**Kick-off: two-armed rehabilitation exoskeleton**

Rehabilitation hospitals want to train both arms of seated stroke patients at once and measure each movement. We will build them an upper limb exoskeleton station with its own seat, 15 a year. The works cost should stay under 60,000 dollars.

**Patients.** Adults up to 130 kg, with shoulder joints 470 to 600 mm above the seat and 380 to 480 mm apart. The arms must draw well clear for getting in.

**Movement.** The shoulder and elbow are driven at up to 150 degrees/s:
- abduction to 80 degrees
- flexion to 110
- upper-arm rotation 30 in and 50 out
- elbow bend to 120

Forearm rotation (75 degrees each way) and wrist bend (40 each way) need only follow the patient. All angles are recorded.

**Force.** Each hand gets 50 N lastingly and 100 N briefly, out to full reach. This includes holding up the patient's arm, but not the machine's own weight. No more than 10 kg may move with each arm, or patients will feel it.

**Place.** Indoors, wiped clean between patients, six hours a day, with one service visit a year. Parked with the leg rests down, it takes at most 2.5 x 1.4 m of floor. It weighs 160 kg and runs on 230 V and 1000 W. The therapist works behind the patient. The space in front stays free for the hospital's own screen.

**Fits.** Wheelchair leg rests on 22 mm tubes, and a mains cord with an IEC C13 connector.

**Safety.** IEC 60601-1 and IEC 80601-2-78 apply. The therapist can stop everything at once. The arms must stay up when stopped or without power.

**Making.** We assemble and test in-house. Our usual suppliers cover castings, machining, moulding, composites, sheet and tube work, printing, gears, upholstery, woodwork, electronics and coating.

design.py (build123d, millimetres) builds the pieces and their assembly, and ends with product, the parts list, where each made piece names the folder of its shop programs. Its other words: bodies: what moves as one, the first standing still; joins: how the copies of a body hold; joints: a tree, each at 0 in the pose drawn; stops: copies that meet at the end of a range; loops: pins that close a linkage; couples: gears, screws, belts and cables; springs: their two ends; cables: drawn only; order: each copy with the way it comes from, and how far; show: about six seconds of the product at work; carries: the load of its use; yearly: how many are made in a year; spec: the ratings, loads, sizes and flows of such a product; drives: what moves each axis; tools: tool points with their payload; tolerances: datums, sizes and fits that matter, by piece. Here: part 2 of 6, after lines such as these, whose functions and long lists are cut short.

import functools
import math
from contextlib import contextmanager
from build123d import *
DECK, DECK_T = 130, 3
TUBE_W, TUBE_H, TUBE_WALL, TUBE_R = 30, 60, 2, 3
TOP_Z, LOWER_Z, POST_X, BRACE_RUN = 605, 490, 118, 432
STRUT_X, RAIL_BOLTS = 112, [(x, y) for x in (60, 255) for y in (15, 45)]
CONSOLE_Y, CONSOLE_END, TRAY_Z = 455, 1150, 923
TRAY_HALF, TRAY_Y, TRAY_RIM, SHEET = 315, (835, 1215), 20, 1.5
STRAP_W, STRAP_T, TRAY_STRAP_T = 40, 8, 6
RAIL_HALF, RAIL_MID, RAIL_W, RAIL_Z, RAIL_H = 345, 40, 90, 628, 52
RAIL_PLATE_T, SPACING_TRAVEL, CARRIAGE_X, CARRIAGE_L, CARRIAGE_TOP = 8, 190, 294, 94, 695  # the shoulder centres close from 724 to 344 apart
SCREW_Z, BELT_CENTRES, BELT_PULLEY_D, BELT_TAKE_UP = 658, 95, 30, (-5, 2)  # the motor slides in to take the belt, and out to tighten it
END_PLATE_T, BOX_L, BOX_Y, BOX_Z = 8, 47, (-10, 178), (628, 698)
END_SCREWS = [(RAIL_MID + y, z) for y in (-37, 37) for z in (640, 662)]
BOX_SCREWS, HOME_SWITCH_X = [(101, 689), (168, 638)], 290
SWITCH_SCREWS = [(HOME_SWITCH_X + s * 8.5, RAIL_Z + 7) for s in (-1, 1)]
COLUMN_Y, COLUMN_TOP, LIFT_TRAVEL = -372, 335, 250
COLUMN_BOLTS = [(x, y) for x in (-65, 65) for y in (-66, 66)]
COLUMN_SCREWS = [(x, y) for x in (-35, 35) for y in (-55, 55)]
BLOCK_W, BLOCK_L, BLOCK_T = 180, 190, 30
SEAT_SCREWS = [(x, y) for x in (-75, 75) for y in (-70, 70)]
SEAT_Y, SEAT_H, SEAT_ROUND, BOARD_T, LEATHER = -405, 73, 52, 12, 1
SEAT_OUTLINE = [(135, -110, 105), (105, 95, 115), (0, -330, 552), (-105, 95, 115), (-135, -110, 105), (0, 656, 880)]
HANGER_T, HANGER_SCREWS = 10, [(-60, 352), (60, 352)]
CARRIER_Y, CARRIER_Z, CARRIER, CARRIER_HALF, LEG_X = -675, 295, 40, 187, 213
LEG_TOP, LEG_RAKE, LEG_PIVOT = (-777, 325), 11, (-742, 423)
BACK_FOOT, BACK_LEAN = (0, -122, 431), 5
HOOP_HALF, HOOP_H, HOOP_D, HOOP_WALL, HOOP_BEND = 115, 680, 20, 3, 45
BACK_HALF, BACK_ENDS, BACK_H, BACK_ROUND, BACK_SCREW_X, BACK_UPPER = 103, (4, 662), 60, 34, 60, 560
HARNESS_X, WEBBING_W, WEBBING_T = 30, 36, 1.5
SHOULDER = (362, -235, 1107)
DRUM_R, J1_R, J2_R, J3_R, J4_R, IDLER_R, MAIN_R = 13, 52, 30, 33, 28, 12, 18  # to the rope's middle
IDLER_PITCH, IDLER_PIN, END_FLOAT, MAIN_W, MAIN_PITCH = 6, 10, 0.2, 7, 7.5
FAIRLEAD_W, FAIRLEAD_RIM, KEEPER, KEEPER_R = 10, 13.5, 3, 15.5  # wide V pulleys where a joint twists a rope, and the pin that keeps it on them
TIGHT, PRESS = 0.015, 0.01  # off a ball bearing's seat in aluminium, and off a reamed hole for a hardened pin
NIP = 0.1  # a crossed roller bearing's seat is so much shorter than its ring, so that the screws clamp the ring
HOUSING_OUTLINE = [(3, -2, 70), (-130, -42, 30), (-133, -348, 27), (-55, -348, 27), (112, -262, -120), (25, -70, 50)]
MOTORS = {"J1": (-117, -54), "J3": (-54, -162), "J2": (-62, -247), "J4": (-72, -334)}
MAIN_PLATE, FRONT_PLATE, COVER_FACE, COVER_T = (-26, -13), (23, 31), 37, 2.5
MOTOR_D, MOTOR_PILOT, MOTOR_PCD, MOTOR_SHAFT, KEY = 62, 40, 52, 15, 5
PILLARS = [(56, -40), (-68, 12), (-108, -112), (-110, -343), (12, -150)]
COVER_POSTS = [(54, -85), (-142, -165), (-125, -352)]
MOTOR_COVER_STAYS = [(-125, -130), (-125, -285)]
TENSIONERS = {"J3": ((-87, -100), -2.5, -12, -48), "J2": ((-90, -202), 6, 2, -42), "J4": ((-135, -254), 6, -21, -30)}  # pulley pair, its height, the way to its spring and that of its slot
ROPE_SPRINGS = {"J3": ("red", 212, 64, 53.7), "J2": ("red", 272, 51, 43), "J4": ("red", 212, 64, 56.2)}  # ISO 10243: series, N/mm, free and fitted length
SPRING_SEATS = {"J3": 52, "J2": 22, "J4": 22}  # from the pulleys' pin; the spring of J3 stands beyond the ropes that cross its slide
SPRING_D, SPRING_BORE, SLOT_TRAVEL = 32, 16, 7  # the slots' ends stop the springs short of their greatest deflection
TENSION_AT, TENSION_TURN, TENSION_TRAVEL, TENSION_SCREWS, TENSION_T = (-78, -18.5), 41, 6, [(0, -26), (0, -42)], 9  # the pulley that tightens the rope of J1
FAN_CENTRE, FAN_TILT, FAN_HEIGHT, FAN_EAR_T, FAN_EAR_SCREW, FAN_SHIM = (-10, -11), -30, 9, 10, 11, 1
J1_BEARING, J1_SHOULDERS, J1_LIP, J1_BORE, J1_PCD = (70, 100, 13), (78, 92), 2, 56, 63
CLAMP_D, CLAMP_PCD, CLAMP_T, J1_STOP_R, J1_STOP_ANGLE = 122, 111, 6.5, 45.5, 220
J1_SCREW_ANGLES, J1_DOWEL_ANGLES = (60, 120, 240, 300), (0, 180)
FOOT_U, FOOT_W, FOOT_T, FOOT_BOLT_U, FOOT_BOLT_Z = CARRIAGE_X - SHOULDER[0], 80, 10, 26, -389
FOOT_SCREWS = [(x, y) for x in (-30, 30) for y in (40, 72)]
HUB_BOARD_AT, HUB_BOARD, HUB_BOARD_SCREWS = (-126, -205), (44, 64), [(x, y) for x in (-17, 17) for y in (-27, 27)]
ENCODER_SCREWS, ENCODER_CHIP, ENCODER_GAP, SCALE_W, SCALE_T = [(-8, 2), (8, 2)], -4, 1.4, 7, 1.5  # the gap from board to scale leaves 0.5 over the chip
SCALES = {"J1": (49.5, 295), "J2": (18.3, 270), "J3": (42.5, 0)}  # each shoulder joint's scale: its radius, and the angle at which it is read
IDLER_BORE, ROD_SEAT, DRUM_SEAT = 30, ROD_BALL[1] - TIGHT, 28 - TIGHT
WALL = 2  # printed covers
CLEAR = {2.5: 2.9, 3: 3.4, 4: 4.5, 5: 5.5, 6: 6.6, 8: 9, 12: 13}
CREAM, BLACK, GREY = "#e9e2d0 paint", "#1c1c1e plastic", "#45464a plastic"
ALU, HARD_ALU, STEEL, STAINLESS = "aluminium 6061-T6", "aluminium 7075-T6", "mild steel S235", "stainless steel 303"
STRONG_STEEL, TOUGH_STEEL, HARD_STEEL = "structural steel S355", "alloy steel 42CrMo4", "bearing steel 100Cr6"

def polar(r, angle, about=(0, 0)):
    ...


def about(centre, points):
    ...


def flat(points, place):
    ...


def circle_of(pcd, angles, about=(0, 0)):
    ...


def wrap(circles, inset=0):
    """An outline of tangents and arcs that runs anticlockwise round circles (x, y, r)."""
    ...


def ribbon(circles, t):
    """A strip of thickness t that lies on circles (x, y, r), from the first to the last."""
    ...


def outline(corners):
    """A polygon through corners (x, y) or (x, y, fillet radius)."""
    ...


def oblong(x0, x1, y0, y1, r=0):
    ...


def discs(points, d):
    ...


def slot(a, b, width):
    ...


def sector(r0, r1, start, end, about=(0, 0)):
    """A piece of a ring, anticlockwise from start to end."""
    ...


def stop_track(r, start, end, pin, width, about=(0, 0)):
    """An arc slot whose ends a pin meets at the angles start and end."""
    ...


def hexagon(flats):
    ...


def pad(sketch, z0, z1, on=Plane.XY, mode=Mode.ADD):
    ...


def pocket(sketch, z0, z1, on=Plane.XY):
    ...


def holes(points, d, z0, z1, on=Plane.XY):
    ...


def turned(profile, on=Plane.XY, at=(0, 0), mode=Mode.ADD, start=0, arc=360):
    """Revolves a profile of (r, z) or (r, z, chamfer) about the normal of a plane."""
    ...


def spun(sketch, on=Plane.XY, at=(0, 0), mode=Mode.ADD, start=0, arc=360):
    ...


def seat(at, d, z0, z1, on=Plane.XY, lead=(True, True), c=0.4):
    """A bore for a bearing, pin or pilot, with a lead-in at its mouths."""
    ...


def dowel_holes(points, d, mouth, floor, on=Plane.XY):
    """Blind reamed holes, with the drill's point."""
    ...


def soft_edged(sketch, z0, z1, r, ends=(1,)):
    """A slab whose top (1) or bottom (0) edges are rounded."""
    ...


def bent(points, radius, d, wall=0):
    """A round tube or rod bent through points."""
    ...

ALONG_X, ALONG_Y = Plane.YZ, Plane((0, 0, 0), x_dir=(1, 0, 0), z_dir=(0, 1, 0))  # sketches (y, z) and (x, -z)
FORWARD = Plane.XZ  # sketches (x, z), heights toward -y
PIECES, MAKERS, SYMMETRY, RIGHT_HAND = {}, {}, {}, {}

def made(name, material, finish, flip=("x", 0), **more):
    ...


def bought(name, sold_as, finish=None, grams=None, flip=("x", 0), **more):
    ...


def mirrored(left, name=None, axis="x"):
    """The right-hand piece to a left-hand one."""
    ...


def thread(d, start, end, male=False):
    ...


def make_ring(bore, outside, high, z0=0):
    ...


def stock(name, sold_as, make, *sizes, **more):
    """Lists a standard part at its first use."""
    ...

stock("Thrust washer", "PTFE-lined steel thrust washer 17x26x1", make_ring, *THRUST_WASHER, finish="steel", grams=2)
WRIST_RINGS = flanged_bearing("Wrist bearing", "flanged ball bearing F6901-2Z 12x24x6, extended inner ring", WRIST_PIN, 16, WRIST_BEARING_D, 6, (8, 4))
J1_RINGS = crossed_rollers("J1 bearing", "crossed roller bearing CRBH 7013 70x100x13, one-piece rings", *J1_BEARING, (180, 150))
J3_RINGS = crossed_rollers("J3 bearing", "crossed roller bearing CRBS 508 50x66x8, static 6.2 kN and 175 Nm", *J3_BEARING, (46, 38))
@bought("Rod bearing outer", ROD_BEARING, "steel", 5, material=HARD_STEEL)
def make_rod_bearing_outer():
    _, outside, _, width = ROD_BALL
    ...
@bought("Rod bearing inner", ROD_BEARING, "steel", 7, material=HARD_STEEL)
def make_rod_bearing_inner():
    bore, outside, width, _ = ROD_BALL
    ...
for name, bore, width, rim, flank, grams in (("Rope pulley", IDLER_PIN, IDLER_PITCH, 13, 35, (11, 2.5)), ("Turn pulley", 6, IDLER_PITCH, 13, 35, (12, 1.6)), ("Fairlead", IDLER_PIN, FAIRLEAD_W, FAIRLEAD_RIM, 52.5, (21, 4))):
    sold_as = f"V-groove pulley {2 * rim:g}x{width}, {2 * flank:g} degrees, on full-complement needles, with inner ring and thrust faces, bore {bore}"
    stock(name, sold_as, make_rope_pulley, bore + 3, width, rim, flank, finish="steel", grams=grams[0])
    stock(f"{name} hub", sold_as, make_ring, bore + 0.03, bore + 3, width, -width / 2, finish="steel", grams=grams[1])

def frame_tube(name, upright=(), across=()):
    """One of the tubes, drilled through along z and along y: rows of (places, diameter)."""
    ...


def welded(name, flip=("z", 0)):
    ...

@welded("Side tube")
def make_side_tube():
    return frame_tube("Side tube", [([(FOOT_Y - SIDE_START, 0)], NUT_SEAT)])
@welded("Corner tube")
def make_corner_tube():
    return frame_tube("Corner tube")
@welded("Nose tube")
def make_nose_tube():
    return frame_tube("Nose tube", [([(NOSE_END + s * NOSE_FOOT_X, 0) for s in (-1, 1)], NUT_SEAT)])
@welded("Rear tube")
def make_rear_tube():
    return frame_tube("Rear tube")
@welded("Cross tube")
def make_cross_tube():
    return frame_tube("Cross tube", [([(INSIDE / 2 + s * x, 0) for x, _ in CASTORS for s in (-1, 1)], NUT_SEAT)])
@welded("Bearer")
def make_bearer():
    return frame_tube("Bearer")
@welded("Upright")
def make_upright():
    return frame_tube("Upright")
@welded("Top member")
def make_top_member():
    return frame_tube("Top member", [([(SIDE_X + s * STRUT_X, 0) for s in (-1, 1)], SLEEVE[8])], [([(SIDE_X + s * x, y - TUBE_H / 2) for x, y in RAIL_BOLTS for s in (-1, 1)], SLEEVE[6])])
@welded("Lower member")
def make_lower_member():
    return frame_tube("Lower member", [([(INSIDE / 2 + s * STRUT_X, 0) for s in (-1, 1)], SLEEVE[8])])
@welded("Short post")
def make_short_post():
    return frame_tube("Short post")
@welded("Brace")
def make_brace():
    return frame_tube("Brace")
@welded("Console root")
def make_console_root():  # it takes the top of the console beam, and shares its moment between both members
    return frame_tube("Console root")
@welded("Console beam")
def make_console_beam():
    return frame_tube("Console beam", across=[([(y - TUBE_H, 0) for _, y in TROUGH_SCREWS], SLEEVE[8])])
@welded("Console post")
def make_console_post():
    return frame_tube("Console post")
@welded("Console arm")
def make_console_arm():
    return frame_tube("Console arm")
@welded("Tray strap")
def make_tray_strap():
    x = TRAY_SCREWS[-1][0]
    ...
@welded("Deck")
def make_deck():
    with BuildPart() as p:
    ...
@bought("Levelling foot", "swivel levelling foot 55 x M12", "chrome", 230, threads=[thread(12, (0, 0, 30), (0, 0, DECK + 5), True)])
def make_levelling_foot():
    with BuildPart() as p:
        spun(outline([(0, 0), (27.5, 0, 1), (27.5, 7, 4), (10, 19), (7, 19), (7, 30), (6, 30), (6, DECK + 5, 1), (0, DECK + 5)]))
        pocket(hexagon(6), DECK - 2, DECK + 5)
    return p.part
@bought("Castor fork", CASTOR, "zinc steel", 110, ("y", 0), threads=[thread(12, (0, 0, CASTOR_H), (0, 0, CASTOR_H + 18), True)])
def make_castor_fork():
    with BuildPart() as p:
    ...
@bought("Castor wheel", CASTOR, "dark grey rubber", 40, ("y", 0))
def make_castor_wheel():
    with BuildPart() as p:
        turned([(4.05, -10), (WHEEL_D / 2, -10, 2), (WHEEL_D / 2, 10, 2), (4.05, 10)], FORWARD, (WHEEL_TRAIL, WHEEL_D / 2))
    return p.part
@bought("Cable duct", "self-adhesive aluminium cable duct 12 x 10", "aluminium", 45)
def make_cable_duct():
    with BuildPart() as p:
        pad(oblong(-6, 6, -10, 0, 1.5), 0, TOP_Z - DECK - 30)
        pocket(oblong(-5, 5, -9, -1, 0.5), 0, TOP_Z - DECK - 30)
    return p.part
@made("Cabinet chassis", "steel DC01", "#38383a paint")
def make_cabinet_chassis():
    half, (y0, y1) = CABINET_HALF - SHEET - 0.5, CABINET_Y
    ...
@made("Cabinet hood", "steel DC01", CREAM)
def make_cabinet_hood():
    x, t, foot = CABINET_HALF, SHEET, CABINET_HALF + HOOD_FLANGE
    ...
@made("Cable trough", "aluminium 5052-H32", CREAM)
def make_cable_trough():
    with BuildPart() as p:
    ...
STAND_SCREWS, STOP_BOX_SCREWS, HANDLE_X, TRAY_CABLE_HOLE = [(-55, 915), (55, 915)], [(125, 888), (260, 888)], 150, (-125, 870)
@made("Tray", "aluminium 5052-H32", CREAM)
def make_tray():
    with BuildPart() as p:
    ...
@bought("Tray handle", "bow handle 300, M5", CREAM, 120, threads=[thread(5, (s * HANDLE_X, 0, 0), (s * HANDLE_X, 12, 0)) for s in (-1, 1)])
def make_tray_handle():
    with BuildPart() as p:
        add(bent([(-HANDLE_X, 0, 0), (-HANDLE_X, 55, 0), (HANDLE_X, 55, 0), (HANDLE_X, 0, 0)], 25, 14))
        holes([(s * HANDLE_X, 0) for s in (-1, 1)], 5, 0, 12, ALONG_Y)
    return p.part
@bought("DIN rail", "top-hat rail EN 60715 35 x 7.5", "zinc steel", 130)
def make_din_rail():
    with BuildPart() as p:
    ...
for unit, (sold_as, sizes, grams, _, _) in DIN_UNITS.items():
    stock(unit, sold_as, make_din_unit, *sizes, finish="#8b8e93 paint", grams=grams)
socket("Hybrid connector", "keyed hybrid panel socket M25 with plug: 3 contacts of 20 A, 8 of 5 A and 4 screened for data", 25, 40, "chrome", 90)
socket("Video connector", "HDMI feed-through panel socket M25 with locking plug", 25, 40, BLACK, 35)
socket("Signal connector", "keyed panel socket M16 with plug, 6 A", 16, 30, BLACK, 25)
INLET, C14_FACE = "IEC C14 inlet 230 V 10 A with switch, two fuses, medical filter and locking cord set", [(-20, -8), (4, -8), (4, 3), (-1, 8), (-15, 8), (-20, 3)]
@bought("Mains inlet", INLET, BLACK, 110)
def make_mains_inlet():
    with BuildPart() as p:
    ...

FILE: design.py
@bought("Cord plug with strain relief", INLET, BLACK, 40)
def make_cord_plug():  # IEC 60320 C13
    with BuildPart() as p:
        pad(outline(C14_FACE), -14, 3)
        pad(oblong(-22, 6, -10, 10, 4), 3, 32)
        turned([(0, 32), (7, 32), (5.5, 55), (0, 55)], at=(-8, 0))
    return p.part


@bought("Fan", "fan 80 x 25, 24 V 2 W", BLACK, 80, threads=[thread(4, (*c, 0), (*c, 25)) for c in circle_of(101, (45, 135, 225, 315))])
def make_fan():
    with BuildPart() as p:
        pad(oblong(-40, 40, -40, 40, 4), 0, 25)
        for k in range(4):
            pocket(sector(16, 38, 90 * k + 4, 90 * k + 86), 0, 25)
        holes(circle_of(101, (45, 135, 225, 315)), 4, 0, 25)
    return p.part


# ---------------------------------------------------------------- Console

MONITOR, MONITOR_W, MONITOR_H, MONITOR_AT, MONITOR_TILT = "23 inch monitor with stand, 24 V 20 W", 546, 315, (0, 881, 1223), 22
PANEL = Plane(MONITOR_AT, x_dir=(1, 0, 0), z_dir=(0, -math.cos(math.radians(MONITOR_TILT)), -math.sin(math.radians(MONITOR_TILT))))
TRAY_TOP = TRAY_Z + SHEET


@bought("Monitor", MONITOR, GREY, 2900)
def make_monitor():
    w, h = MONITOR_W / 2, MONITOR_H / 2
    with BuildPart() as p:
        pad(oblong(-w, w, -h, h, 4), -16, 0, PANEL)
        loft([PANEL * oblong(3 - w, w - 3, 3 - h, h - 3, 4).face(), PANEL.offset(16) * oblong(70 - w, w - 70, 25 - h, h - 45, 4).face()])
        loft([PANEL.offset(14) * oblong(-175, 175, -105, 100, 12).face(), PANEL.offset(34) * oblong(-150, 150, -100, 75, 12).face()])
        pocket(sector(452, 468, -122, -58, (0, 535)), 9, 40, PANEL)  # carrying groove and vent
        pocket(oblong(14 - w, w - 14, 16 - h, h - 12), -16, -14.5, PANEL)
        pocket(oblong(-63, 63, -64, 62, 3) - oblong(-62, 62, -63, 61, 2), 33, 34, PANEL)  # the stand's cover plate and its release button
        pocket(oblong(-9, 9, 40, 54, 2), 32, 34, PANEL)
        holes([(-186, -100), (186, -100)], 6, 12, 20, PANEL)
    return p.part


@bought("Monitor stand", MONITOR, GREY, 1500, threads=[thread(5, (x, y, TRAY_TOP), (x, y, TRAY_TOP + 11)) for x, y in STAND_SCREWS])
def make_monitor_stand():
    with BuildPart() as p:
        add(soft_edged(oblong(-88, 88, 850, 1010, 60), TRAY_TOP, TRAY_TOP + 14, 5))
        pad(outline([(893, TRAY_TOP + 10), (930, TRAY_TOP + 10), (836, 1202, 3), (803, 1190, 3)]), -39, 39, ALONG_X)
        pad(oblong(-38, 38, -45, 22, 5), 34, 62, PANEL)  # on the monitor's VESA 100 face
        pocket(oblong(-200, 200, -200, 200), -20, 34, PANEL)
        holes(STAND_SCREWS, 5, TRAY_TOP, TRAY_TOP + 11)
    return p.part


@bought("Keyboard", "wireless keyboard", GREY, 520)
def make_keyboard():
    with BuildPart() as p:
        pad(oblong(-220, 220, -68, 68, 8), 0, 16)
        pad(Sketch([oblong(x - 7.5, x + 7.5, y - 7.5, y + 7.5) for x in range(-200, 201, 20) for y in range(-50, 51, 20) if x not in (-120, -40)]), 16, 22)
    return p.part


@bought("Mouse", "wireless mouse", BLACK, 85)
def make_mouse():
    with BuildPart() as p:
        with Locations((0, 0, 8)):
            Sphere(30, rotation=(90, 0, 0))
        scale(by=(1, 1.75, 0.95))
        split(bisect_by=Plane.XY)
        pad(discs([(-26, 23)], 22), -3.5, 3.5, ALONG_X)  # wheel
    return p.part


STOP_BOX = "emergency stop station, two break contacts, with key switch"


@bought("Stop box", STOP_BOX, "#e4e6ea plastic", 300, threads=[thread(5, (x, y, 0), (x, y, 11)) for x, y in STOP_BOX_SCREWS])
def make_stop_box():
    with BuildPart() as p:
        add(soft_edged(oblong(95, 290, 852, 924, 8), 0, 45, 3))
        holes(STOP_BOX_SCREWS, 5, 0, 11)
        turned([(0, 0), (10, 0), (10, 6, 1), (3, 6), (3, 13), (0, 13)], FORWARD.offset(-852), (250, 24))
    return p.part


@bought("Stop collar", STOP_BOX, "yellow plastic", 10)
def make_stop_collar():
    return make_ring(0, 25, 14)


@bought("Stop button", STOP_BOX, "red plastic", 15)
def make_stop_button():
    return soft_edged(discs([(0, 0)], 30), 14, 31, 4)


# ---------------------------------------------------------------- Cross rail

@made("Rail plate", ALU, "black anodised aluminium")
def make_rail_plate():
    with BuildPart() as p:
        pad(oblong(-RAIL_HALF, RAIL_HALF, RAIL_MID - RAIL_W / 2, RAIL_MID + RAIL_W / 2, 2), 0, RAIL_PLATE_T)
        holes([(s * x, y) for x, y in RAIL_BOLTS for s in (-1, 1)], CLEAR[6], 0, RAIL_PLATE_T)
    return p.part


UNIT, SCREW_LEAD, RAIL_TOP = "ball screw linear unit 90 x 345, 16 x 5", 5, RAIL_Z + RAIL_H
UNIT_HOLES = [(x, RAIL_MID + s * (RAIL_MID - y)) for x, y in RAIL_BOLTS for s in (-1, 1)]
UNIT_ENDS = (CARRIAGE_X - CARRIAGE_L / 2 - SPACING_TRAVEL, CARRIAGE_X + CARRIAGE_L / 2)
across_rail = lambda half, z0, z1, r=0: oblong(RAIL_MID - half, RAIL_MID + half, z0, z1, r)


@bought("Linear unit", UNIT, "aluminium", 2100, ("y", RAIL_MID), threads=[thread(3, (x, RAIL_MID + s * 45, z), (x, RAIL_MID + s * 35, z)) for x, z in SWITCH_SCREWS for s in (-1, 1)]
        + [thread(6, (x, y, RAIL_Z), (x, y, RAIL_Z + 12)) for x, y in UNIT_HOLES] + [thread(5, (RAIL_HALF, y, z), (RAIL_HALF - 14, y, z)) for y, z in END_SCREWS])
def make_linear_unit():
    with BuildPart() as p:
        pad(across_rail(RAIL_W / 2, RAIL_Z, RAIL_TOP, 3), 0.5, RAIL_HALF, ALONG_X)
        pocket(across_rail(30, RAIL_Z + 14, RAIL_TOP - 3), *UNIT_ENDS, ALONG_X)
        pocket(across_rail(RAIL_W / 2, RAIL_TOP - 9, RAIL_TOP - 3), *UNIT_ENDS, ALONG_X)  # the carriage passes under the cover strip
        for s in (-1, 1):
            pocket(oblong(RAIL_MID + s * 42, RAIL_MID + s * 46, RAIL_Z + 12, RAIL_Z + 18), 0, RAIL_HALF, ALONG_X)
            holes(SWITCH_SCREWS, 3, *sorted((s * 45 - RAIL_MID, s * 35 - RAIL_MID)), FORWARD)
        holes([(RAIL_MID, SCREW_Z)], 10.06, UNIT_ENDS[0] - 12, RAIL_HALF, ALONG_X)
        holes(UNIT_HOLES, 6, RAIL_Z, RAIL_Z + 12)
        holes(END_SCREWS, 5, RAIL_HALF - 14, RAIL_HALF, ALONG_X)
    return p.part


CARRIAGE_HOLES = sorted({(CARRIAGE_X + x, RAIL_MID + s * (y - RAIL_MID)) for x, y in FOOT_SCREWS for s in (-1, 1)})


@bought("Carriage", UNIT, "#8d8d90 paint", 650, ("y", RAIL_MID), threads=[thread(6, (*c, CARRIAGE_TOP), (*c, CARRIAGE_TOP - 13)) for c in CARRIAGE_HOLES])
def make_carriage():
    x0, x1 = CARRIAGE_X - CARRIAGE_L / 2, CARRIAGE_X + CARRIAGE_L / 2
    with BuildPart() as p:
        pad(across_rail(RAIL_W / 2 + 10, 650, CARRIAGE_TOP, 1.5), x0, x1, ALONG_X)
        pocket(across_rail(RAIL_W / 2 + 0.1, 640, RAIL_TOP - 8.9), x0, x1, ALONG_X)
        pocket(across_rail(RAIL_W / 2 + 0.5, RAIL_TOP - 3.5, RAIL_TOP + 0.5), x0, x1, ALONG_X)
        pad(across_rail(29.95, RAIL_Z + 14.05, RAIL_TOP - 6), x0, x1, ALONG_X)
        holes([(RAIL_MID, SCREW_Z)], 16.1, x0, x1, ALONG_X)
        holes(CARRIAGE_HOLES, 6, CARRIAGE_TOP - 13, CARRIAGE_TOP)
        for x in (x0, x1 - 6):
            holes([(RAIL_MID + y, CARRIAGE_TOP - 7) for y in (-42, 0, 42)], 4, x, x + 6, ALONG_X)
    return p.part


PULLEY_X, SHAFT_FLAT = RAIL_HALF + END_PLATE_T + 10, 0.5


@bought("Ball screw", UNIT, "steel", 420, ("y", 0))
def make_ball_screw():
    a, b = UNIT_ENDS
    with BuildPart() as p:
        turned([(0, a - 11), (5, a - 11), (5, a + 0.05), (8, a + 0.05), (8, b - 0.05), (5, b - 0.05), (5, PULLEY_X + 22, 0.5), (0, PULLEY_X + 22)], ALONG_X)
        pocket(oblong(-5, 5, 5 - SHAFT_FLAT, 5), PULLEY_X + 12, PULLEY_X + 22, ALONG_X)
    return p.part


SPACING_MOTOR, SPACING_MOTOR_AT = "geared DC servo motor 42 mm, 24 V 40 W, 1 Nm at 180 rpm, NEMA 17 face, with encoder and brake", (RAIL_MID + BELT_CENTRES, SCREW_Z)
SPACING_MOTOR_SCREWS, SPACING_MOTOR_PILOT = [(x, y) for x in (-15.5, 15.5) for y in (-15.5, 15.5)], 22  # NEMA 17


@bought("Spacing motor", SPACING_MOTOR, "#303033 paint", 650, threads=[thread(3, (*c, 0), (*c, -10)) for c in SPACING_MOTOR_SCREWS])
def make_spacing_motor():
    with BuildPart() as p:
        turned([(0, -135), (19, -135, 2), (19, -45), (21, -45), (21, 0), (0, 0)])
        pad(oblong(-21, 21, -21, 21, 4), -12, 0)
        pad(discs([(0, 0)], SPACING_MOTOR_PILOT), 0, 2)
        holes([(0, 0)], 10.06, -15, 2)
        holes(SPACING_MOTOR_SCREWS, 3, -10, 0)
    return p.part

@bought("Spacing motor shaft", SPACING_MOTOR, "steel", 30)
def make_spacing_motor_shaft():
    end = PULLEY_X + 22 - RAIL_HALF
    with BuildPart() as p:
        pad(discs([(0, 0)], 10), -14.95, end)
        pocket(oblong(-5, 5, 5 - SHAFT_FLAT, 5), end - 10, end)
    return p.part


@bought("Belt pulley", "toothed pulley T5, 19 teeth, bore 10", "aluminium", 35, ("y", 0), threads=[thread(4, (5, 0, 17.5), (12, 0, 17.5))])
def make_belt_pulley():
    r = BELT_PULLEY_D / 2
    with BuildPart() as p:
        turned([(5, 0), (r + 3, 0), (r + 3, 1), (r, 1), (r, 12), (r + 3, 12), (r + 3, 13), (12, 13), (12, 22), (5, 22)])
        holes([(0, 17.5)], 4, 0, 12, ALONG_X)
    return p.part


@bought("Spacing belt", "toothed belt 10 T5 285", "black rubber", 8, ("y", 0))
def make_spacing_belt():
    wheels = [(0, 0, BELT_PULLEY_D / 2), (BELT_CENTRES, 0, BELT_PULLEY_D / 2)]
    with BuildPart() as p:
        pad(wrap(wheels, -1.5), 1.5, 11.5)
        pocket(wrap(wheels), 1.5, 11.5)
    return p.part


def end_plate_blank():
    with BuildPart() as p:
        pad(oblong(*BOX_Y, *BOX_Z, 3), 0, END_PLATE_T)
        holes([(RAIL_MID, SCREW_Z)], 14, 0, END_PLATE_T)
        holes(BOX_SCREWS, CLEAR[4], 0, END_PLATE_T)
        holes(END_SCREWS, CLEAR[5], 0, END_PLATE_T)
    return p.part


@made("End plate", ALU, "black anodised aluminium", ("z", END_PLATE_T / 2))
def make_end_plate():
    take_up = lambda y, z, width: slot((y + BELT_TAKE_UP[0], z), (y + BELT_TAKE_UP[1], z), width)
    with BuildPart() as p:
        add(end_plate_blank())
        pocket(take_up(*SPACING_MOTOR_AT, SPACING_MOTOR_PILOT + 0.1), 0, END_PLATE_T)
        pocket(Sketch([take_up(*at, CLEAR[3]) for at in about(SPACING_MOTOR_AT, SPACING_MOTOR_SCREWS)]), 0, END_PLATE_T)
    return p.part


@made("Left belt box", "PA12", CREAM)
def make_left_belt_box():
    with BuildPart() as p:
        add(soft_edged(oblong(*BOX_Y, *BOX_Z, 3), 0, BOX_L, 2))
        pocket(oblong(BOX_Y[0] + WALL, BOX_Y[1] - WALL, BOX_Z[0] + WALL, BOX_Z[1] - WALL, 1), 0, BOX_L - WALL)
        pad(discs(BOX_SCREWS, 10), 0, BOX_L - WALL)
        holes(BOX_SCREWS, 3.4, 0, 16)
    return p.part


make_right_belt_box = mirrored("Left belt box")


@bought("Home switch", "contactless magnetic proximity sensor 24 V for the slot of a linear unit, with angled plug", BLACK, 20)
def make_home_switch():
    with BuildPart() as p:
        pad(oblong(-12, 12, -19, -5, 2), RAIL_Z - 2, RAIL_Z + 20)
        pad(oblong(-12, 12, -6, -2), RAIL_Z + 12, RAIL_Z + 18)
        turned([(0, 0), (5, 0), (4, 34), (0, 34)], FORWARD.offset(19), (0, RAIL_Z + 4))
        holes(about((-HOME_SWITCH_X, 0), SWITCH_SCREWS), CLEAR[3], 5, 19, FORWARD)
    return p.part


# ---------------------------------------------------------------- Seat column, seat and leg-rest carrier

COLUMN, COLUMN_FOOT_T = "three-stage lifting column with motor and lead screw, 24 V 100 W, 2000 N, 250 stroke, with brake and end switches", 8
STAGES = [(94, 114), (102, 130), (110, 148)]


def stage(k, grow=0):
    w, l = STAGES[k]
    return oblong(-w / 2 - grow, w / 2 + grow, -l / 2 - grow, l / 2 + grow, 12 + grow)


def flutes(k, z0, z1):
    w, l = STAGES[k]
    for s in (-1, 1):
        holes([(s * w / 2, y) for y in (-l / 4, l / 4)] + [(x, s * l / 2) for x in (-w / 5, w / 5)], 3, z0, z1)


LUG_Z = DECK + COLUMN_FOOT_T + 4


def stage_stop(k, inner):
    """A lug of the next stage runs in a groove of stage k."""
    y = STAGES[k][1] / 2
    if inner:
        pocket(oblong(-6.2, 6.2, y - 3.2, y + 1), LUG_Z, LUG_Z + 10 + LIFT_TRAVEL / 2)
    else:
        pad(oblong(-6, 6, y - 3, y + 1), LUG_Z, LUG_Z + 10)


@bought("Column foot", COLUMN, "#d3d5d8 paint", 3200)
def make_column_foot():
    with BuildPart() as p:
        pad(oblong(-76, 76, -80, 80, 14), DECK, DECK + COLUMN_FOOT_T)
        pad(stage(0), DECK + COLUMN_FOOT_T, COLUMN_TOP - 22)
        flutes(0, DECK + COLUMN_FOOT_T, COLUMN_TOP)
        stage_stop(0, True)
        holes(COLUMN_BOLTS, CLEAR[8], DECK, DECK + COLUMN_FOOT_T)
    return p.part


@bought("Column middle", COLUMN, "#d3d5d8 paint", 1100)
def make_column_middle():
    with BuildPart() as p:
        pad(stage(1), DECK + COLUMN_FOOT_T, COLUMN_TOP - 18)
        pocket(stage(0, 0.05), DECK, COLUMN_TOP - 22)
        flutes(1, DECK, COLUMN_TOP)
        for s in (-1, 1):  # a sunk screw head on each side
            holes([(0, DECK + COLUMN_FOOT_T + 7)], 7, *sorted((s * STAGES[1][0] / 2, s * (STAGES[1][0] / 2 - 1.5))), ALONG_X)
        stage_stop(0, False)
        stage_stop(1, True)
    return p.part


@bought("Column head", COLUMN, "#d3d5d8 paint", 1700, threads=[thread(8, (x, y, COLUMN_TOP), (x, y, COLUMN_TOP - 16)) for x, y in COLUMN_SCREWS])
def make_column_head():
    with BuildPart() as p:
        pad(stage(2), DECK + COLUMN_FOOT_T + 2, COLUMN_TOP)
        pocket(stage(1, 0.05), DECK, COLUMN_TOP - 18)
        flutes(2, DECK, COLUMN_TOP)
        stage_stop(1, False)
        holes(COLUMN_SCREWS, 8, COLUMN_TOP - 16, COLUMN_TOP)
    return p.part


@made("Seat block", ALU, "#1c1c1e paint")
def make_seat_block():
    with BuildPart() as p:
        pad(oblong(-BLOCK_W / 2, BLOCK_W / 2, -BLOCK_L / 2, BLOCK_L / 2, 4), 0, BLOCK_T)
        pocket(oblong(-50, 50, -70, 70, 12), 10, BLOCK_T)
        holes(COLUMN_SCREWS, CLEAR[8], 0, 10)
        holes(SEAT_SCREWS, CLEAR[6], 0, BLOCK_T)
        holes([(x, z - COLUMN_TOP) for x, z in HANGER_SCREWS], 8, BLOCK_L / 2 - 21, BLOCK_L / 2, FORWARD)
    return p.part


INSERT_D, INSERT_HOLE = 10, 8


@bought("Wood insert", "screw-in insert M6 x 12 for wood", "zinc steel", 4, threads=[thread(6, (0, 0, 0), (0, 0, BOARD_T)), {"male": True, "d": INSERT_D, "pitch": -2, "from": [0, 0, 0], "to": [0, 0, BOARD_T]}])
def make_wood_insert():
    return make_ring(6, INSERT_D, BOARD_T)


BACK_OUTLINE = [(x * (BACK_HALF - 45), y, 45) for x, y in ((1, BACK_ENDS[0] + 45), (1, BACK_ENDS[1] - 45), (-1, BACK_ENDS[1] - 45), (-1, BACK_ENDS[0] + 45))]
STRAP_BACK = HOOP_D / 2 + STRAP_T
BACK_STRAPS = [(z - BACK_FOOT[2] + STRAP_BACK * math.sin(math.radians(BACK_LEAN))) / math.cos(math.radians(BACK_LEAN)) for z in (LOWER_Z, TOP_Z)] + [BACK_UPPER]
BACK_SCREWS = [(s * BACK_SCREW_X, y) for y in BACK_STRAPS[::2] for s in (-1, 1)]


def cushion_board(circles, inserts):
    with BuildPart() as p:
        pad(wrap(circles, LEATHER), 0, BOARD_T)
        holes(inserts, INSERT_HOLE, 0, BOARD_T)
    return p.part


def cushion_cover(circles, high, r):
    with BuildPart() as p:
        add(soft_edged(wrap(circles), 0, high, r))
        add(soft_edged(wrap(circles, LEATHER), 0, high - LEATHER, r - LEATHER), mode=Mode.SUBTRACT)
    return p.part


@made("Seat board", "plywood", "black paint")
def make_seat_board():
    return cushion_board(SEAT_OUTLINE, [(x, y + COLUMN_Y - SEAT_Y) for x, y in SEAT_SCREWS])


@made("Seat foam", "foam", "grey foam")
def make_seat_foam():
    return soft_edged(wrap(SEAT_OUTLINE, LEATHER), BOARD_T, SEAT_H - LEATHER, SEAT_ROUND - LEATHER)


@made("Seat cover", "leather", "#2b2b2e plastic")
def make_seat_cover():
    return cushion_cover(SEAT_OUTLINE, SEAT_H, SEAT_ROUND)


@made("Back board", "plywood", "black paint")
def make_back_board():
    return cushion_board(BACK_OUTLINE, BACK_SCREWS)


@made("Back foam", "foam", "grey foam")
def make_back_foam():
    return soft_edged(wrap(BACK_OUTLINE, LEATHER), BOARD_T, BACK_H - LEATHER, BACK_ROUND - LEATHER)


@made("Back cover", "leather", "#2b2b2e plastic")
def make_back_cover():
    return cushion_cover(BACK_OUTLINE, BACK_H, BACK_ROUND)


@welded("Hanger plate")
def make_hanger_plate():
    with BuildPart() as p:
        pad(outline([(-45, CARRIER_Z - 30, 8), (45, CARRIER_Z - 30, 8), (78, 325, 10), (78, 364, 5), (-78, 364, 5), (-78, 325, 10)]), 0, HANGER_T)
        holes(HANGER_SCREWS, CLEAR[8], 0, HANGER_T)
    return p.part


@welded("Carrier beam")
def make_carrier_beam():
    return frame_tube("Carrier beam")


CARRIER_KNOB_X, BAR, BAR_X = 160, 35, (125, 240)
BAR_Y = CARRIER_Y + (CARRIER - BAR) / 2 - TUBE_WALL  # the knob draws the bar to the rear wall of its tube


@welded("Carrier tube")
def make_carrier_tube():
    return frame_tube("Carrier tube", across=[([(CARRIER_HALF + s * CARRIER_KNOB_X, 0) for s in (-1, 1)], CLEAR[8])])


@made("Leg bar", ALU, "aluminium", ("y", 0))
def make_leg_bar():
    with BuildPart() as p:
        pad(oblong(-BAR / 2, BAR / 2, -BAR / 2, BAR / 2, 2), *BAR_X, ALONG_X)
        holes([(CARRIER_KNOB_X, 0)], 8, -BAR, BAR, FORWARD)
        holes([(LEG_X, 0)], 22.2, -BAR / 2 + 6, BAR)
        holes([(LEG_X, 0)], CLEAR[8], -BAR, BAR)
    return p.part


@bought("Star knob", "star knob 40 with stud M8 x 30", BLACK, 35, threads=[thread(8, (0, 0, 0), (0, 0, -30), True)])
def make_star_knob():
    with BuildPart() as p:
        spun(outline([(0, -30), (4, -30), (4, 0), (8, 0), (8, 10), (20, 14, 3), (20, 25, 4), (0, 25)]))
        holes(circle_of(50, range(0, 360, 60)), 16, 8, 25)
    return p.part


@bought("Clamp lever", "adjustable clamp lever 63 with stud M8 x 20", BLACK, 45, threads=[thread(8, (0, 0, 0), (0, 0, -20), True)])
def make_clamp_lever():
    with BuildPart() as p:
        spun(outline([(0, -20), (4, -20), (4, 0), (8, 0), (8.5, 27, 3), (0, 27)]))
        pad(wrap([(4, 17, 6), (30, 21, 4.5), (52, 29, 5)]), -5, 5, ALONG_X)
    return p.part


# ---------------------------------------------------------------- Wheelchair leg rests, bought complete; x = 0 on their tubes

LEG_REST, LEG_LIFT = "elevating wheelchair leg rest with self-locking ratchet, left", 60
SHIN = Plane((0, *LEG_TOP), x_dir=(1, 0, 0), z_dir=(0, math.sin(math.radians(LEG_RAKE)), math.cos(math.radians(LEG_RAKE))))
SHIN_SIDE = Plane(SHIN.origin, x_dir=SHIN.y_dir, z_dir=(1, 0, 0))
SOCKET_FLOOR = CARRIER_Z - BAR / 2 + 6


@bought("Left leg hanger", LEG_REST, CREAM, 480, threads=[thread(8, (0, CARRIER_Y, SOCKET_FLOOR), (0, CARRIER_Y, SOCKET_FLOOR + 20))])
def make_left_leg_hanger():
    y, z = LEG_PIVOT
    with BuildPart() as p:
        add(bent([(0, CARRIER_Y, SOCKET_FLOOR), (0, CARRIER_Y, z), (0, y + 8, z)], 52, 22))
        pad(slot(LEG_PIVOT, (y + 12, z), 26), -13, 13, ALONG_X)
        holes([LEG_PIVOT], 33, -5.05, 5.05, ALONG_X)
        pad(discs([LEG_PIVOT], 8) + discs([polar(9, 0, LEG_PIVOT)], 3), -6, 6, ALONG_X)
        pad(sector(44, 68, 230, 326, LEG_PIVOT), -3, 3, ALONG_X)  # toothed quadrant
        pocket(sector(52, 60, 240, 305, LEG_PIVOT), -3, 3, ALONG_X)
        pad(oblong(-24, 24, CARRIER_Y - 22, CARRIER_Y + 22, 10), CARRIER_Z + CARRIER / 2 + 1, CARRIER_Z + CARRIER / 2 + 7)
        holes([(0, CARRIER_Y)], 8, SOCKET_FLOOR, SOCKET_FLOOR + 20)
    return p.part


@bought("Left leg swing", LEG_REST, CREAM, 470)
def make_left_leg_swing():
    y, z = LEG_PIVOT
    with BuildPart() as p:
        add(bent([(0, y - 13.5, z), (0, -800, z), (0, -800, 345), (0, -748, 302)], 42, 22))
        pad(wrap([(y, z, 13), (y - 16, z, 9)]), -5, 5, ALONG_X)
        pad(discs([(0, 0)], 25), -222, 6, SHIN)
        spun(outline([(0, 10), (5.5, 10), (5.5, 17, 3), (0, 17)]), SHIN_SIDE, (-2, -138))  # the button that sets the calf pad's height
        holes([LEG_PIVOT], 8.06, -5, 5, ALONG_X)
        pocket(stop_track(9, 0, LEG_LIFT, 3, 3.2, LEG_PIVOT), -5, 5, ALONG_X)
    return p.part


@bought("Left leg lever", LEG_REST, BLACK, 70)
def make_left_leg_lever():
    at = polar(57, 322, LEG_PIVOT)
    with BuildPart() as p:
        pad(discs([at], 17), 3, 30, ALONG_X)
        pad(wrap([(*at, 7), (LEG_PIVOT[0] - 12, LEG_PIVOT[1] - 6, 4.5)]), 22, 30, ALONG_X)
        add(make_left_leg_hanger(), mode=Mode.SUBTRACT)
    return p.part


def piping(sketch, z):
    """The seam round a pad's cover."""
    return soft_edged(sketch, z, z + 2, 0.8, (0, 1))


@bought("Left knee pad", LEG_REST, "#2b2b2e plastic", 220)
def make_left_knee_pad():
    with BuildPart() as p:
        with Locations(Plane((0, -767, 406), x_dir=(0, -math.cos(math.radians(38)), -math.sin(math.radians(38))), z_dir=(-1, 0, 0))):
            add(soft_edged(oblong(-73, 73, -60, 60, 24), 13, 41, 11, (0, 1)))
            add(piping(oblong(-74, 74, -61, 61, 25), 26))
    return p.part


@bought("Left calf pad", LEG_REST, "#232325 plastic", 420)
def make_left_calf_pad():
    section = [(-192, 33, 14), (-121, -90, -125), (-50, 33, 14), (-121, -12, 90)]
    with BuildPart() as p:
        with Locations(SHIN):
            add(soft_edged(wrap(section), -262, -42, 9, (0, 1)))
            for z in (-252, -54):
                add(piping(wrap(section, -1), z))
    return p.part


@bought("Left calf clamp", LEG_REST, BLACK, 160)
def make_left_calf_clamp():
    with BuildPart() as p:
        pad(discs([(0, 0)], 35), -168, -108, SHIN)
        pocket(oblong(4, 20, -20, 6), -156, -120, SHIN)
        pad(oblong(-9, 9, 10, 96, 4), -149, -127, SHIN)
        pad(oblong(-150, 0, 78, 94, 4), -149, -127, SHIN)
        pocket(slot((30, -138), (70, -138), 11), 5, 9, SHIN_SIDE)
        pad(discs([(y, -138) for y in (34, 50, 66)], 9), 5, 8.5, SHIN_SIDE)  # screw heads
        holes([(y, -138) for y in (34, 50, 66)], 4, 6, 8.5, SHIN_SIDE)
        pocket(oblong(13, 22, -145, -131, 2), 6, 20, SHIN_SIDE)  # between its ribs
        holes([(0, 0)], 25, -170, -100, SHIN)
    return p.part


@bought("Left foot tube", LEG_REST, BLACK, 230)
def make_left_foot_tube():
    with BuildPart() as p:
        turned([(0, -298), (9.5, -298), (9.5, -240), (14, -240, 2), (14, -222), (0, -222)], SHIN)
        pad(discs([(0, -286)], 26), -14, 12, SHIN_SIDE)
        pad(oblong(-5, 5, 12.5, 20), -228, -195, SHIN)
        pad(wrap([(24, -178, 6), (24, -218, 6), (40, -206, 6), (40, -188, 6)]), -8, 8, SHIN_SIDE)  # wing knob
    return p.part


@bought("Left footplate", LEG_REST, "#38383b plastic", 420)
def make_left_footplate():
    with BuildPart() as p:
        pad(outline([(-14, -28), (-14, 55, 4), (-206, 55, 6), (-206, -20, 20), (-180, -72, 6), (-52, -72, 6)]), -300, -284, SHIN)
        pad(outline([(-30, -290), (30, -290), (24, -262, 4), (-24, -262, 4)]), -40, -14, SHIN_SIDE)
        pocket(Sketch([oblong(-175, -62, y, y + 3) for y in range(-52, 34, 8)]), -285, -283, SHIN)
        pad(discs([(-48, 44), (-192, 44)], 12), -284, -264, SHIN)
        pad(sector(97, 100, 44, 136, (-120, -25)), -283, -265, SHIN)  # heel strap
    return p.part


LEG_PARTS = {**dict.fromkeys(("leg hanger", "leg lever", "knee pad"), "seat"), **dict.fromkeys(("leg swing", "calf pad", "calf clamp", "foot tube", "footplate"), "leg rest")}
for part in LEG_PARTS:
    mirrored(f"Left {part}")


# ---------------------------------------------------------------- Backrest: y up its face, z forward

BACK = Pos(*BACK_FOOT) * Rot(90 - BACK_LEAN, 0, 0)
CUSHION_FRONT = BACK_H - HOOP_D / 2


@made("Back hoop", STRONG_STEEL, CREAM, ("z", 0))
def make_back_hoop():
    return bent([(-HOOP_HALF, 0, 0), (-HOOP_HALF, HOOP_H, 0), (HOOP_HALF, HOOP_H, 0), (HOOP_HALF, 0, 0)], HOOP_BEND, HOOP_D, HOOP_WALL)


@welded("Back strap")
def make_back_strap():
    with BuildPart() as p:
        pad(oblong(-HOOP_HALF - 9, HOOP_HALF + 9, -STRAP_W / 2, STRAP_W / 2, 5), 0, STRAP_T)
        holes([(s * STRUT_X, 0) for s in (-1, 1)], 8, 0, STRAP_T)
        holes([(s * BACK_SCREW_X, 0) for s in (-1, 1)], CLEAR[6], 0, STRAP_T)
    return p.part


STRUT_ENDS = [(BACK * Pos(0, y, -STRAP_BACK)).position for y in BACK_STRAPS[:2]]
STUD_L, STUD_AXIS = TUBE_H + 12, Plane(BACK).z_dir


def make_strut(reach):
    """Its origin is at the backrest; the long stud runs to the rear, through the frame."""
    ball = Plane(STUD_AXIS * -22, z_dir=STUD_AXIS)
    with BuildPart() as p:
        spun(outline([(0, -11), (11, -11, 7), (11, 9, 5), (5, 9), (5, 14), (9, 14), (9, 22), (4, 22), (4, 22 + STRAP_T - 0.5), (0, 22 + STRAP_T - 0.5)]), ball)
        turned([(0, 26), (7, 26), (7, reach - 30), (10, reach - 30), (10, reach - 12), (7, reach - 12), (7, reach - 5), (14, reach - 5, 1), (14, reach), (4, reach), (4, reach + STUD_L, 0.6), (0, reach + STUD_L)], ALONG_Y)
    return p.part


for name, end in zip(("Lower strut", "Upper strut"), STRUT_ENDS):
    stock(name, f"ball-joint strut M8, set to {-end.Y:.0f}", make_strut, -end.Y, finish="chrome", grams=130,
          threads=[thread(8, (0, 0, 0), STUD_AXIS * (STRAP_T - 0.5), True), thread(8, (0, TUBE_H - end.Y - 10, 0), (0, STUD_L - end.Y, 0), True)])

HARNESS, BELT_Y = "four-point positioning harness of coated webbing, with buckles", 104
ON_CUSHION = CUSHION_FRONT + WEBBING_T


@bought("Harness webbing", HARNESS, "black rubber", 260, material="fabric")
def make_harness_webbing():
    r, crown = HOOP_D / 2 + WEBBING_T, CUSHION_FRONT - BACK_ROUND
    with BuildPart() as p:
        for x in (-HARNESS_X, HARNESS_X):
            pad(ribbon([(HOOP_H - 12, -r, 0), (HOOP_H, 0, r), (BACK_ENDS[1] - BACK_ROUND, crown, BACK_ROUND), (BELT_Y, CUSHION_FRONT, 0)], WEBBING_T), x - WEBBING_W / 2, x + WEBBING_W / 2, ALONG_X)
            pad(oblong(x - 25, x + 25, 205, 440, 15), CUSHION_FRONT + 0.5, ON_CUSHION + 2)  # shoulder pad
        belt = [(HOOP_HALF - 6, -r, 0), (HOOP_HALF, 0, r), (BACK_HALF - BACK_ROUND, crown, BACK_ROUND), (BACK_ROUND - BACK_HALF, crown, BACK_ROUND), (-HOOP_HALF, 0, r), (6 - HOOP_HALF, -r, 0)]
        pad(ribbon(belt, WEBBING_T), -BELT_Y - 22, 22 - BELT_Y, FORWARD)
    return p.part


@bought("Harness strap", "coated webbing 36, sewn into a loop round the tube", "black rubber", 3, material="fabric")
def make_harness_strap():
    return make_ring(HOOP_D, HOOP_D + 2 * WEBBING_T, WEBBING_W, -WEBBING_W / 2)


@bought("Harness buckle", HARNESS, "#55565b plastic", 18)
def make_harness_buckle():
    with BuildPart() as p:
        add(soft_edged(oblong(-21, 21, -38, 30, 4), 0, 9, 2))
        holes([(-24, 8), (24, 8)], 20, 0, 9)
        for y in (-33, -22):
            pocket(oblong(-17, 17, y, y + 5), 2, 9)
    return p.part


@bought("Harness ring", HARNESS, "#55565b plastic", 6)
def make_harness_ring():
    shape = [(-15, 8, 6), (-14, -4, 7), (0, -13, 9), (14, -4, 7), (15, 8, 6)]
    with BuildPart() as p:
        pad(wrap(shape), 0, 4)
        pocket(wrap(shape, 4), 0, 4)
    return p.part


# ---------------------------------------------------------------- Motor housing

def reading(axis):
    """Where an encoder board lies about its joint, with its chip over the scale."""
    r, angle = SCALES[axis]
    return Rot(0, 0, angle - 90) * Pos(0, r - ENCODER_CHIP)


MOTOR_SCREWS, CLAMP_SCREWS, CLAMP = circle_of(MOTOR_PCD, (45, 135, 225, 315)), circle_of(CLAMP_PCD, range(15, 360, 30)), Rot(0, 0, J1_STOP_ANGLE)
J1_SCREWS, J1_DOWELS = circle_of(J1_PCD, J1_SCREW_ANGLES), circle_of(J1_PCD, J1_DOWEL_ANGLES)
J1_RING = (MAIN_PLATE[0] + J1_LIP, MAIN_PLATE[0] + J1_LIP + J1_BEARING[2])
J1_SENSOR, TENSION = reading("J1"), Pos(*TENSION_AT) * Rot(0, 0, TENSION_TURN)
FOOT_BOLTS = [(FOOT_U + s * FOOT_BOLT_U, FOOT_BOLT_Z) for s in (-1, 1)]
FAN_WHEELS = [("Rope pulley", IDLER_PITCH)] * 4 + [("Fairlead", FAIRLEAD_W)] * 2  # J1 slants the strands of J3 and J4 by 13.4 degrees at most, and those of J2 by 23
FAN, FAN_HALF = Pos(*FAN_CENTRE, FAN_HEIGHT) * Rot(0, 0, FAN_TILT), (sum(width for _, width in FAN_WHEELS) + END_FLOAT) / 2 + FAN_SHIM
FAN_EARS, FAN_KEEPER = [FAN * Pos(s * (FAN_HALF + FAN_EAR_T / 2), 0, 0) for s in (-1, 1)], polar(KEEPER_R, 40)
FAN_SCREWS, FAN_DOWELS = ([at for ear in FAN_EARS for at in flat(points, ear)] for points in ([(0, -FAN_EAR_SCREW), (0, FAN_EAR_SCREW)], [(0, 0)]))
PLATE_GAP, CABLE_WAY = FRONT_PLATE[0] - MAIN_PLATE[1], (-114, -153)
SLIDE_NOSE, JACK_AT, JACK_H, JACK_SPIGOT = 8, (0, 19.5), 5, (8, 12)

# A tensioner is a sprung strut with its pulleys' pin at the origin and its pivot toward +x. The pin runs in a slot that points at the drum:
# along that way both strands pull alike, so a joint's torque doesn't move it.
STRUTS = {axis: Pos(*at) * Rot(0, 0, way) for axis, (at, _, way, _) in TENSIONERS.items()}
SLOTS = {axis: [polar(s * SLOT_TRAVEL, way, at) for s in (-1, 1)] for axis, (at, _, _, way) in TENSIONERS.items()}
SLIDE_HALF, SEAT_HALF, SEAT_T, BACK_OFF, PIVOT_D, TRUNNION, PIN_DEPTH = 10, 14, 4, 5, 16, 8, 7  # a spring stands between two seats: the slide's flange and the guide's head
spring_end = lambda axis: SPRING_SEATS[axis] + ROPE_SPRINGS[axis][3]
pivot_x = lambda axis: spring_end(axis) + SEAT_T + BACK_OFF + PIVOT_D / 2  # with its screw backed off, the spring goes in free
PIVOTS = {axis: flat([(pivot_x(axis), 0)], place)[0] for axis, place in STRUTS.items()}


def slide_slots():
    """The pin of each tensioner runs in these, in both plates."""
    return Sketch([slot(*ends, IDLER_PIN + 0.08) for ends in SLOTS.values()])


@made("Housing foot", ALU, CREAM)
def make_housing_foot():
    with BuildPart() as p:
        pad(outline([(-8, 0), (84, 0), (84, FOOT_T), (-MAIN_PLATE[1], FOOT_T), (-MAIN_PLATE[1], 33), (-8, 33)]), -FOOT_W / 2, FOOT_W / 2, ALONG_X)
        holes(FOOT_SCREWS, CLEAR[6], 0, FOOT_T)
        holes([(s * FOOT_BOLT_U, SHOULDER[2] + FOOT_BOLT_Z - CARRIAGE_TOP) for s in (-1, 1)], CLEAR[8], MAIN_PLATE[1], 8, FORWARD)
    return p.part

@made("Main plate", ALU, CREAM, threads=[thread(5, (*c, MAIN_PLATE[0]), (*c, MAIN_PLATE[1])) for c in MOTOR_COVER_STAYS])
def make_main_plate():
    bottom, (back, face) = CARRIAGE_TOP + FOOT_T - SHOULDER[2], MAIN_PLATE
    with BuildPart() as p:
        with BuildSketch() as shape:
            add(wrap(HOUSING_OUTLINE))
            add(oblong(FOOT_U - FOOT_W / 2, FOOT_U + FOOT_W / 2 - 4, bottom, -340, 3))
            fillet([v for v in shape.vertices() if -380 < v.Y < -355 and abs(v.X - FOOT_U) < FOOT_W / 2 + 0.1 and min(abs(v.X - FOOT_U + FOOT_W / 2), abs(v.X - FOOT_U - FOOT_W / 2 + 4)) < 0.01], 7)
        pad(shape.sketch, back, face)
        seat((0, 0), J1_BEARING[1], J1_RING[0], face, lead=(False, True))
        holes([(0, 0)], J1_SHOULDERS[1], back, face)
        for at in MOTORS.values():
            seat(at, MOTOR_PILOT, back, face)
            holes(about(at, MOTOR_SCREWS), CLEAR[5], back, face)
        holes([CABLE_WAY], 30, back, face)  # cable way
        pocket(oblong(64, 100, -75, 10, 7), back, back + 8)  # rod A swings through here
        pocket(slide_slots(), face - PIN_DEPTH - 1, face)
        well = oblong(SPRING_SEATS["J3"] - SEAT_T - SLOT_TRAVEL - 2, pivot_x("J3") - PIVOT_D / 2 + 1, -SEAT_HALF - 4, SEAT_HALF + 4, 4.2)
        pocket(STRUTS["J3"] * well, TENSIONERS["J3"][1] - SPRING_D / 2 - 1, face)  # this tensioner lies low, under the other ropes
        holes(PIVOTS.values(), TRUNNION + 0.05, back, face)
        holes(flat([JACK_AT], TENSION), JACK_SPIGOT[0], back, face)
        holes(about(HUB_BOARD_AT, HUB_BOARD_SCREWS), 3, back, face)
        holes(flat(CLAMP_SCREWS, CLAMP), 4, back, face)
        holes(MOTOR_COVER_STAYS + flat(TENSION_SCREWS, TENSION), 5, back, face)
        holes(PILLARS, 6, back, face)
        holes(COVER_POSTS, CLEAR[4], back, face)
        holes(FOOT_BOLTS, 8, back, face)
    return p.part


make_right_main_plate = mirrored("Main plate", "Right main plate")
PIECES["Right main plate"]["threads"] = [thread(5, (-u, z, MAIN_PLATE[0]), (-u, z, MAIN_PLATE[1])) for u, z in MOTOR_COVER_STAYS]


def front_plate_blank():
    with BuildPart() as p:
        pad(wrap([(*PILLARS[0], 10), (26, 0, 14), (*FAN_SCREWS[1], 12), (*PILLARS[1], 10), (*MOTORS["J1"], 22), (-178, -180, -55), (*SLOTS["J4"][0], 12), (*PILLARS[3], 10), (*MOTORS["J4"], 22),
                  (*PIVOTS["J4"], 12), (-6, -250, -28), (*PIVOTS["J2"], 9), (*PIVOTS["J3"], 9), (64, -96, -28)]), *FRONT_PLATE)
        for at in MOTORS.values():
            seat(at, DRUM_SEAT, *FRONT_PLATE)
        holes(PILLARS + FAN_SCREWS, CLEAR[6], *FRONT_PLATE)
        holes(FAN_DOWELS, 6 - PRESS, *FRONT_PLATE)
        holes(PIVOTS.values(), TRUNNION + 0.05, *FRONT_PLATE)
        holes(flat(TENSION_SCREWS, TENSION), 8, *FRONT_PLATE)  # a key reaches the clamp of the J1 tension slide through these
        holes(flat(ENCODER_SCREWS, J1_SENSOR), 2.5, *FRONT_PLATE)
    return p.part


@made("Front plate", HARD_ALU, "aluminium", ("z", sum(FRONT_PLATE) / 2))
def make_front_plate():
    with BuildPart() as p:
        add(front_plate_blank())
        pocket(slide_slots(), *FRONT_PLATE)
    return p.part


@bought("Pillar", f"hexagon spacer M6 x {PLATE_GAP}, male-female", "zinc steel", 22, threads=[thread(6, (0, 0, 0), (0, 0, -10), True), thread(6, (0, 0, PLATE_GAP), (0, 0, PLATE_GAP - 14))])
def make_pillar():
    with BuildPart() as p:
        pad(hexagon(10), 0, PLATE_GAP)
        pad(discs([(0, 0)], 6), -10, 0)
        holes([(0, 0)], 6, PLATE_GAP - 14, PLATE_GAP)
    return p.part


@made("Fan ear", HARD_ALU, "aluminium")
def make_fan_ear():  # its round end stands inside the rim of the J1 pulley; it has the keeper's holes for both sides, and its screws shut the keeper in
    top, half, end = FRONT_PLATE[0] - FAN_HEIGHT, FAN_EAR_SCREW + 5.5, IDLER_PIN / 2 + 2.5
    with BuildPart() as p:
        side = [(end, -end, end - 0.1), (end, 3.3, 3.2), (half, 3.3), (half, top)]
        pad(outline(side + [(-y, *rest) for y, *rest in side[::-1]]), -FAN_EAR_T / 2, FAN_EAR_T / 2, ALONG_X)
        holes([(0, 0)], IDLER_PIN - PRESS, -FAN_EAR_T, FAN_EAR_T, ALONG_X)
        for s in (-1, 1):
            holes([(s * FAN_KEEPER[0], FAN_KEEPER[1])], KEEPER, -FAN_EAR_T, FAN_EAR_T, ALONG_X)
        holes([(0, s * FAN_EAR_SCREW) for s in (-1, 1)], 6, top - 11, top)
        dowel_holes([(0, 0)], 6 - PRESS, top, top - 6.5)
    return p.part


@made("Tension slide", HARD_ALU, "aluminium")
def make_tension_slide():
    (_, near), (_, far) = TENSION_SCREWS
    with BuildPart() as p:
        pad(oblong(-9, 9, far - TENSION_TRAVEL - 9, SLIDE_NOSE, 4), 0, TENSION_T)
        holes([(0, 0)], 8, 0, TENSION_T)
        pocket(slot((0, near + TENSION_TRAVEL), (0, far - TENSION_TRAVEL), CLEAR[5]), 0, TENSION_T)
    return p.part


def jack_post_blank():
    (d, depth), r = JACK_SPIGOT, 5.5
    with BuildPart() as p:
        turned([(0, -depth), (d / 2 + 0.015, -depth, 0.5), (d / 2 + 0.015, 0), (r, 0), (r, 2 * JACK_H, 0.4), (0, 2 * JACK_H)])
    return p.part


@made("Jack post", TOUGH_STEEL, "blackened steel")
def make_jack_post():  # its screw pushes the tension slide into the rope of J1
    with BuildPart() as p:
        add(jack_post_blank())
        holes([(0, -JACK_H)], 5, -8, 8, ALONG_Y)
    return p.part


FORK_HALF, FORK_FLOOR, FORK_W = IDLER_PITCH + END_FLOAT / 2, IDLER_R + 3, 24
GUIDE_D, GUIDE_THREAD, GUIDE_PIN, GUIDE_REACH = SPRING_BORE - 0.5, 10, 6, 23  # the guide slides on a pin that stands so far out of the slide


def rope_slide(axis):
    end = SPRING_SEATS[axis]
    side = [(-9, SLIDE_HALF, 1), (end - SEAT_T, SLIDE_HALF, 3.2), (end - SEAT_T, SEAT_HALF, 0.5), (end, SEAT_HALF, 0.5)]
    with BuildPart() as p:
        pad(outline([(x, -z, r) for x, z, r in side] + side[::-1]), -SEAT_HALF, SEAT_HALF, FORWARD)
        for s in (-1, 1):
            pocket(oblong(-20, end - SEAT_T, s * FORK_W / 2, s * SEAT_HALF), -SEAT_HALF, SEAT_HALF)
        pocket(oblong(-20, FORK_FLOOR, -FORK_HALF, FORK_HALF, 3.2), -FORK_W / 2, FORK_W / 2, FORWARD)
        holes([(0, 0)], IDLER_PIN - PRESS, -SLIDE_HALF, SLIDE_HALF)
        holes([(0, 0)], GUIDE_PIN - PRESS, FORK_FLOOR, end, ALONG_X)
    return p.part


@made("Rope slide", HARD_ALU, "aluminium", ("y", 0))
def make_rope_slide():
    return rope_slide("J2")


@made("Long rope slide", HARD_ALU, "aluminium", ("y", 0))
def make_long_rope_slide():
    return rope_slide("J3")


def spring_guide_blank(axis):
    r, length = GUIDE_D / 2, ROPE_SPRINGS[axis][3] - SLOT_TRAVEL
    with BuildPart() as p:
        turned([(0, -length), (r, -length, 0.8), (r, 0), (SEAT_HALF, 0), (SEAT_HALF, SEAT_T, 0.3), (0, SEAT_T)])
        holes([(0, 0)], GUIDE_PIN + 0.1, -length, -GUIDE_THREAD)
    return p.part


def spring_guide(axis):
    with BuildPart() as p:
        add(spring_guide_blank(axis))
        holes([(0, 0)], 6, -GUIDE_THREAD, SEAT_T)  # the screw that sets the spring is locked in it
    return p.part


@made("Spring guide", STAINLESS, "steel")
def make_spring_guide():
    return spring_guide("J2")


@made("Long spring guide", STAINLESS, "steel")
def make_long_spring_guide():
    return spring_guide("J3")


def spring_post_blank():
    r, end, z0, z1 = PIVOT_D / 2, TRUNNION / 2, MAIN_PLATE[1] + END_FLOAT / 2, FRONT_PLATE[0] - END_FLOAT / 2
    with BuildPart() as p:
        turned([(0, z0 - PIN_DEPTH), (end, z0 - PIN_DEPTH, 0.5), (end, z0), (r, z0), (r, z1), (end, z1), (end, z1 + PIN_DEPTH, 0.5), (0, z1 + PIN_DEPTH)])
    return p.part


@made("Spring post", TOUGH_STEEL, "blackened steel", ("y", 0))
def make_spring_post():  # it pivots in both plates, and is tapped at both heights
    with BuildPart() as p:
        add(spring_post_blank())
        holes([(0, high) for high in {row[1] for row in TENSIONERS.values()}], 6, -PIVOT_D, PIVOT_D, ALONG_X)
    return p.part


for axis, (series, rate, free, fitted) in ROPE_SPRINGS.items():
    stock(f"{axis} rope spring", f"die spring ISO 10243 {series} {SPRING_D} x {free}, {rate} N/mm, free length {free}", make_ring, SPRING_BORE, SPRING_D, fitted, finish=f"{series} paint", material="spring steel", grams=round(2.6 * free))


@made("Clamp ring", HARD_ALU, "aluminium", ("y", 0))
def make_clamp_ring():  # it is centred on the bearing and presses its outer ring
    ring, r, top = J1_RING[1], J1_BEARING[1] / 2 + 0.05, J1_RING[1] + CLAMP_T
    foot, bore, land = MAIN_PLATE[1] + NIP, J1_SHOULDERS[0] / 2 + 1, J1_SHOULDERS[1] / 2
    with BuildPart() as p:
        turned([(r, foot, 0.3), (CLAMP_D / 2, foot, 0.3), (CLAMP_D / 2, top, 0.3), (bore, top, 0.3), (bore, ring + 0.5), (land, ring + 0.5), (land, ring), (r, ring)])
        holes(CLAMP_SCREWS, CLEAR[4], foot, top)
        holes(CLAMP_SCREWS, 8, top - 4.2, top)
        holes([(J1_STOP_R, 0)], 6 - PRESS, ring, top)
    return p.part
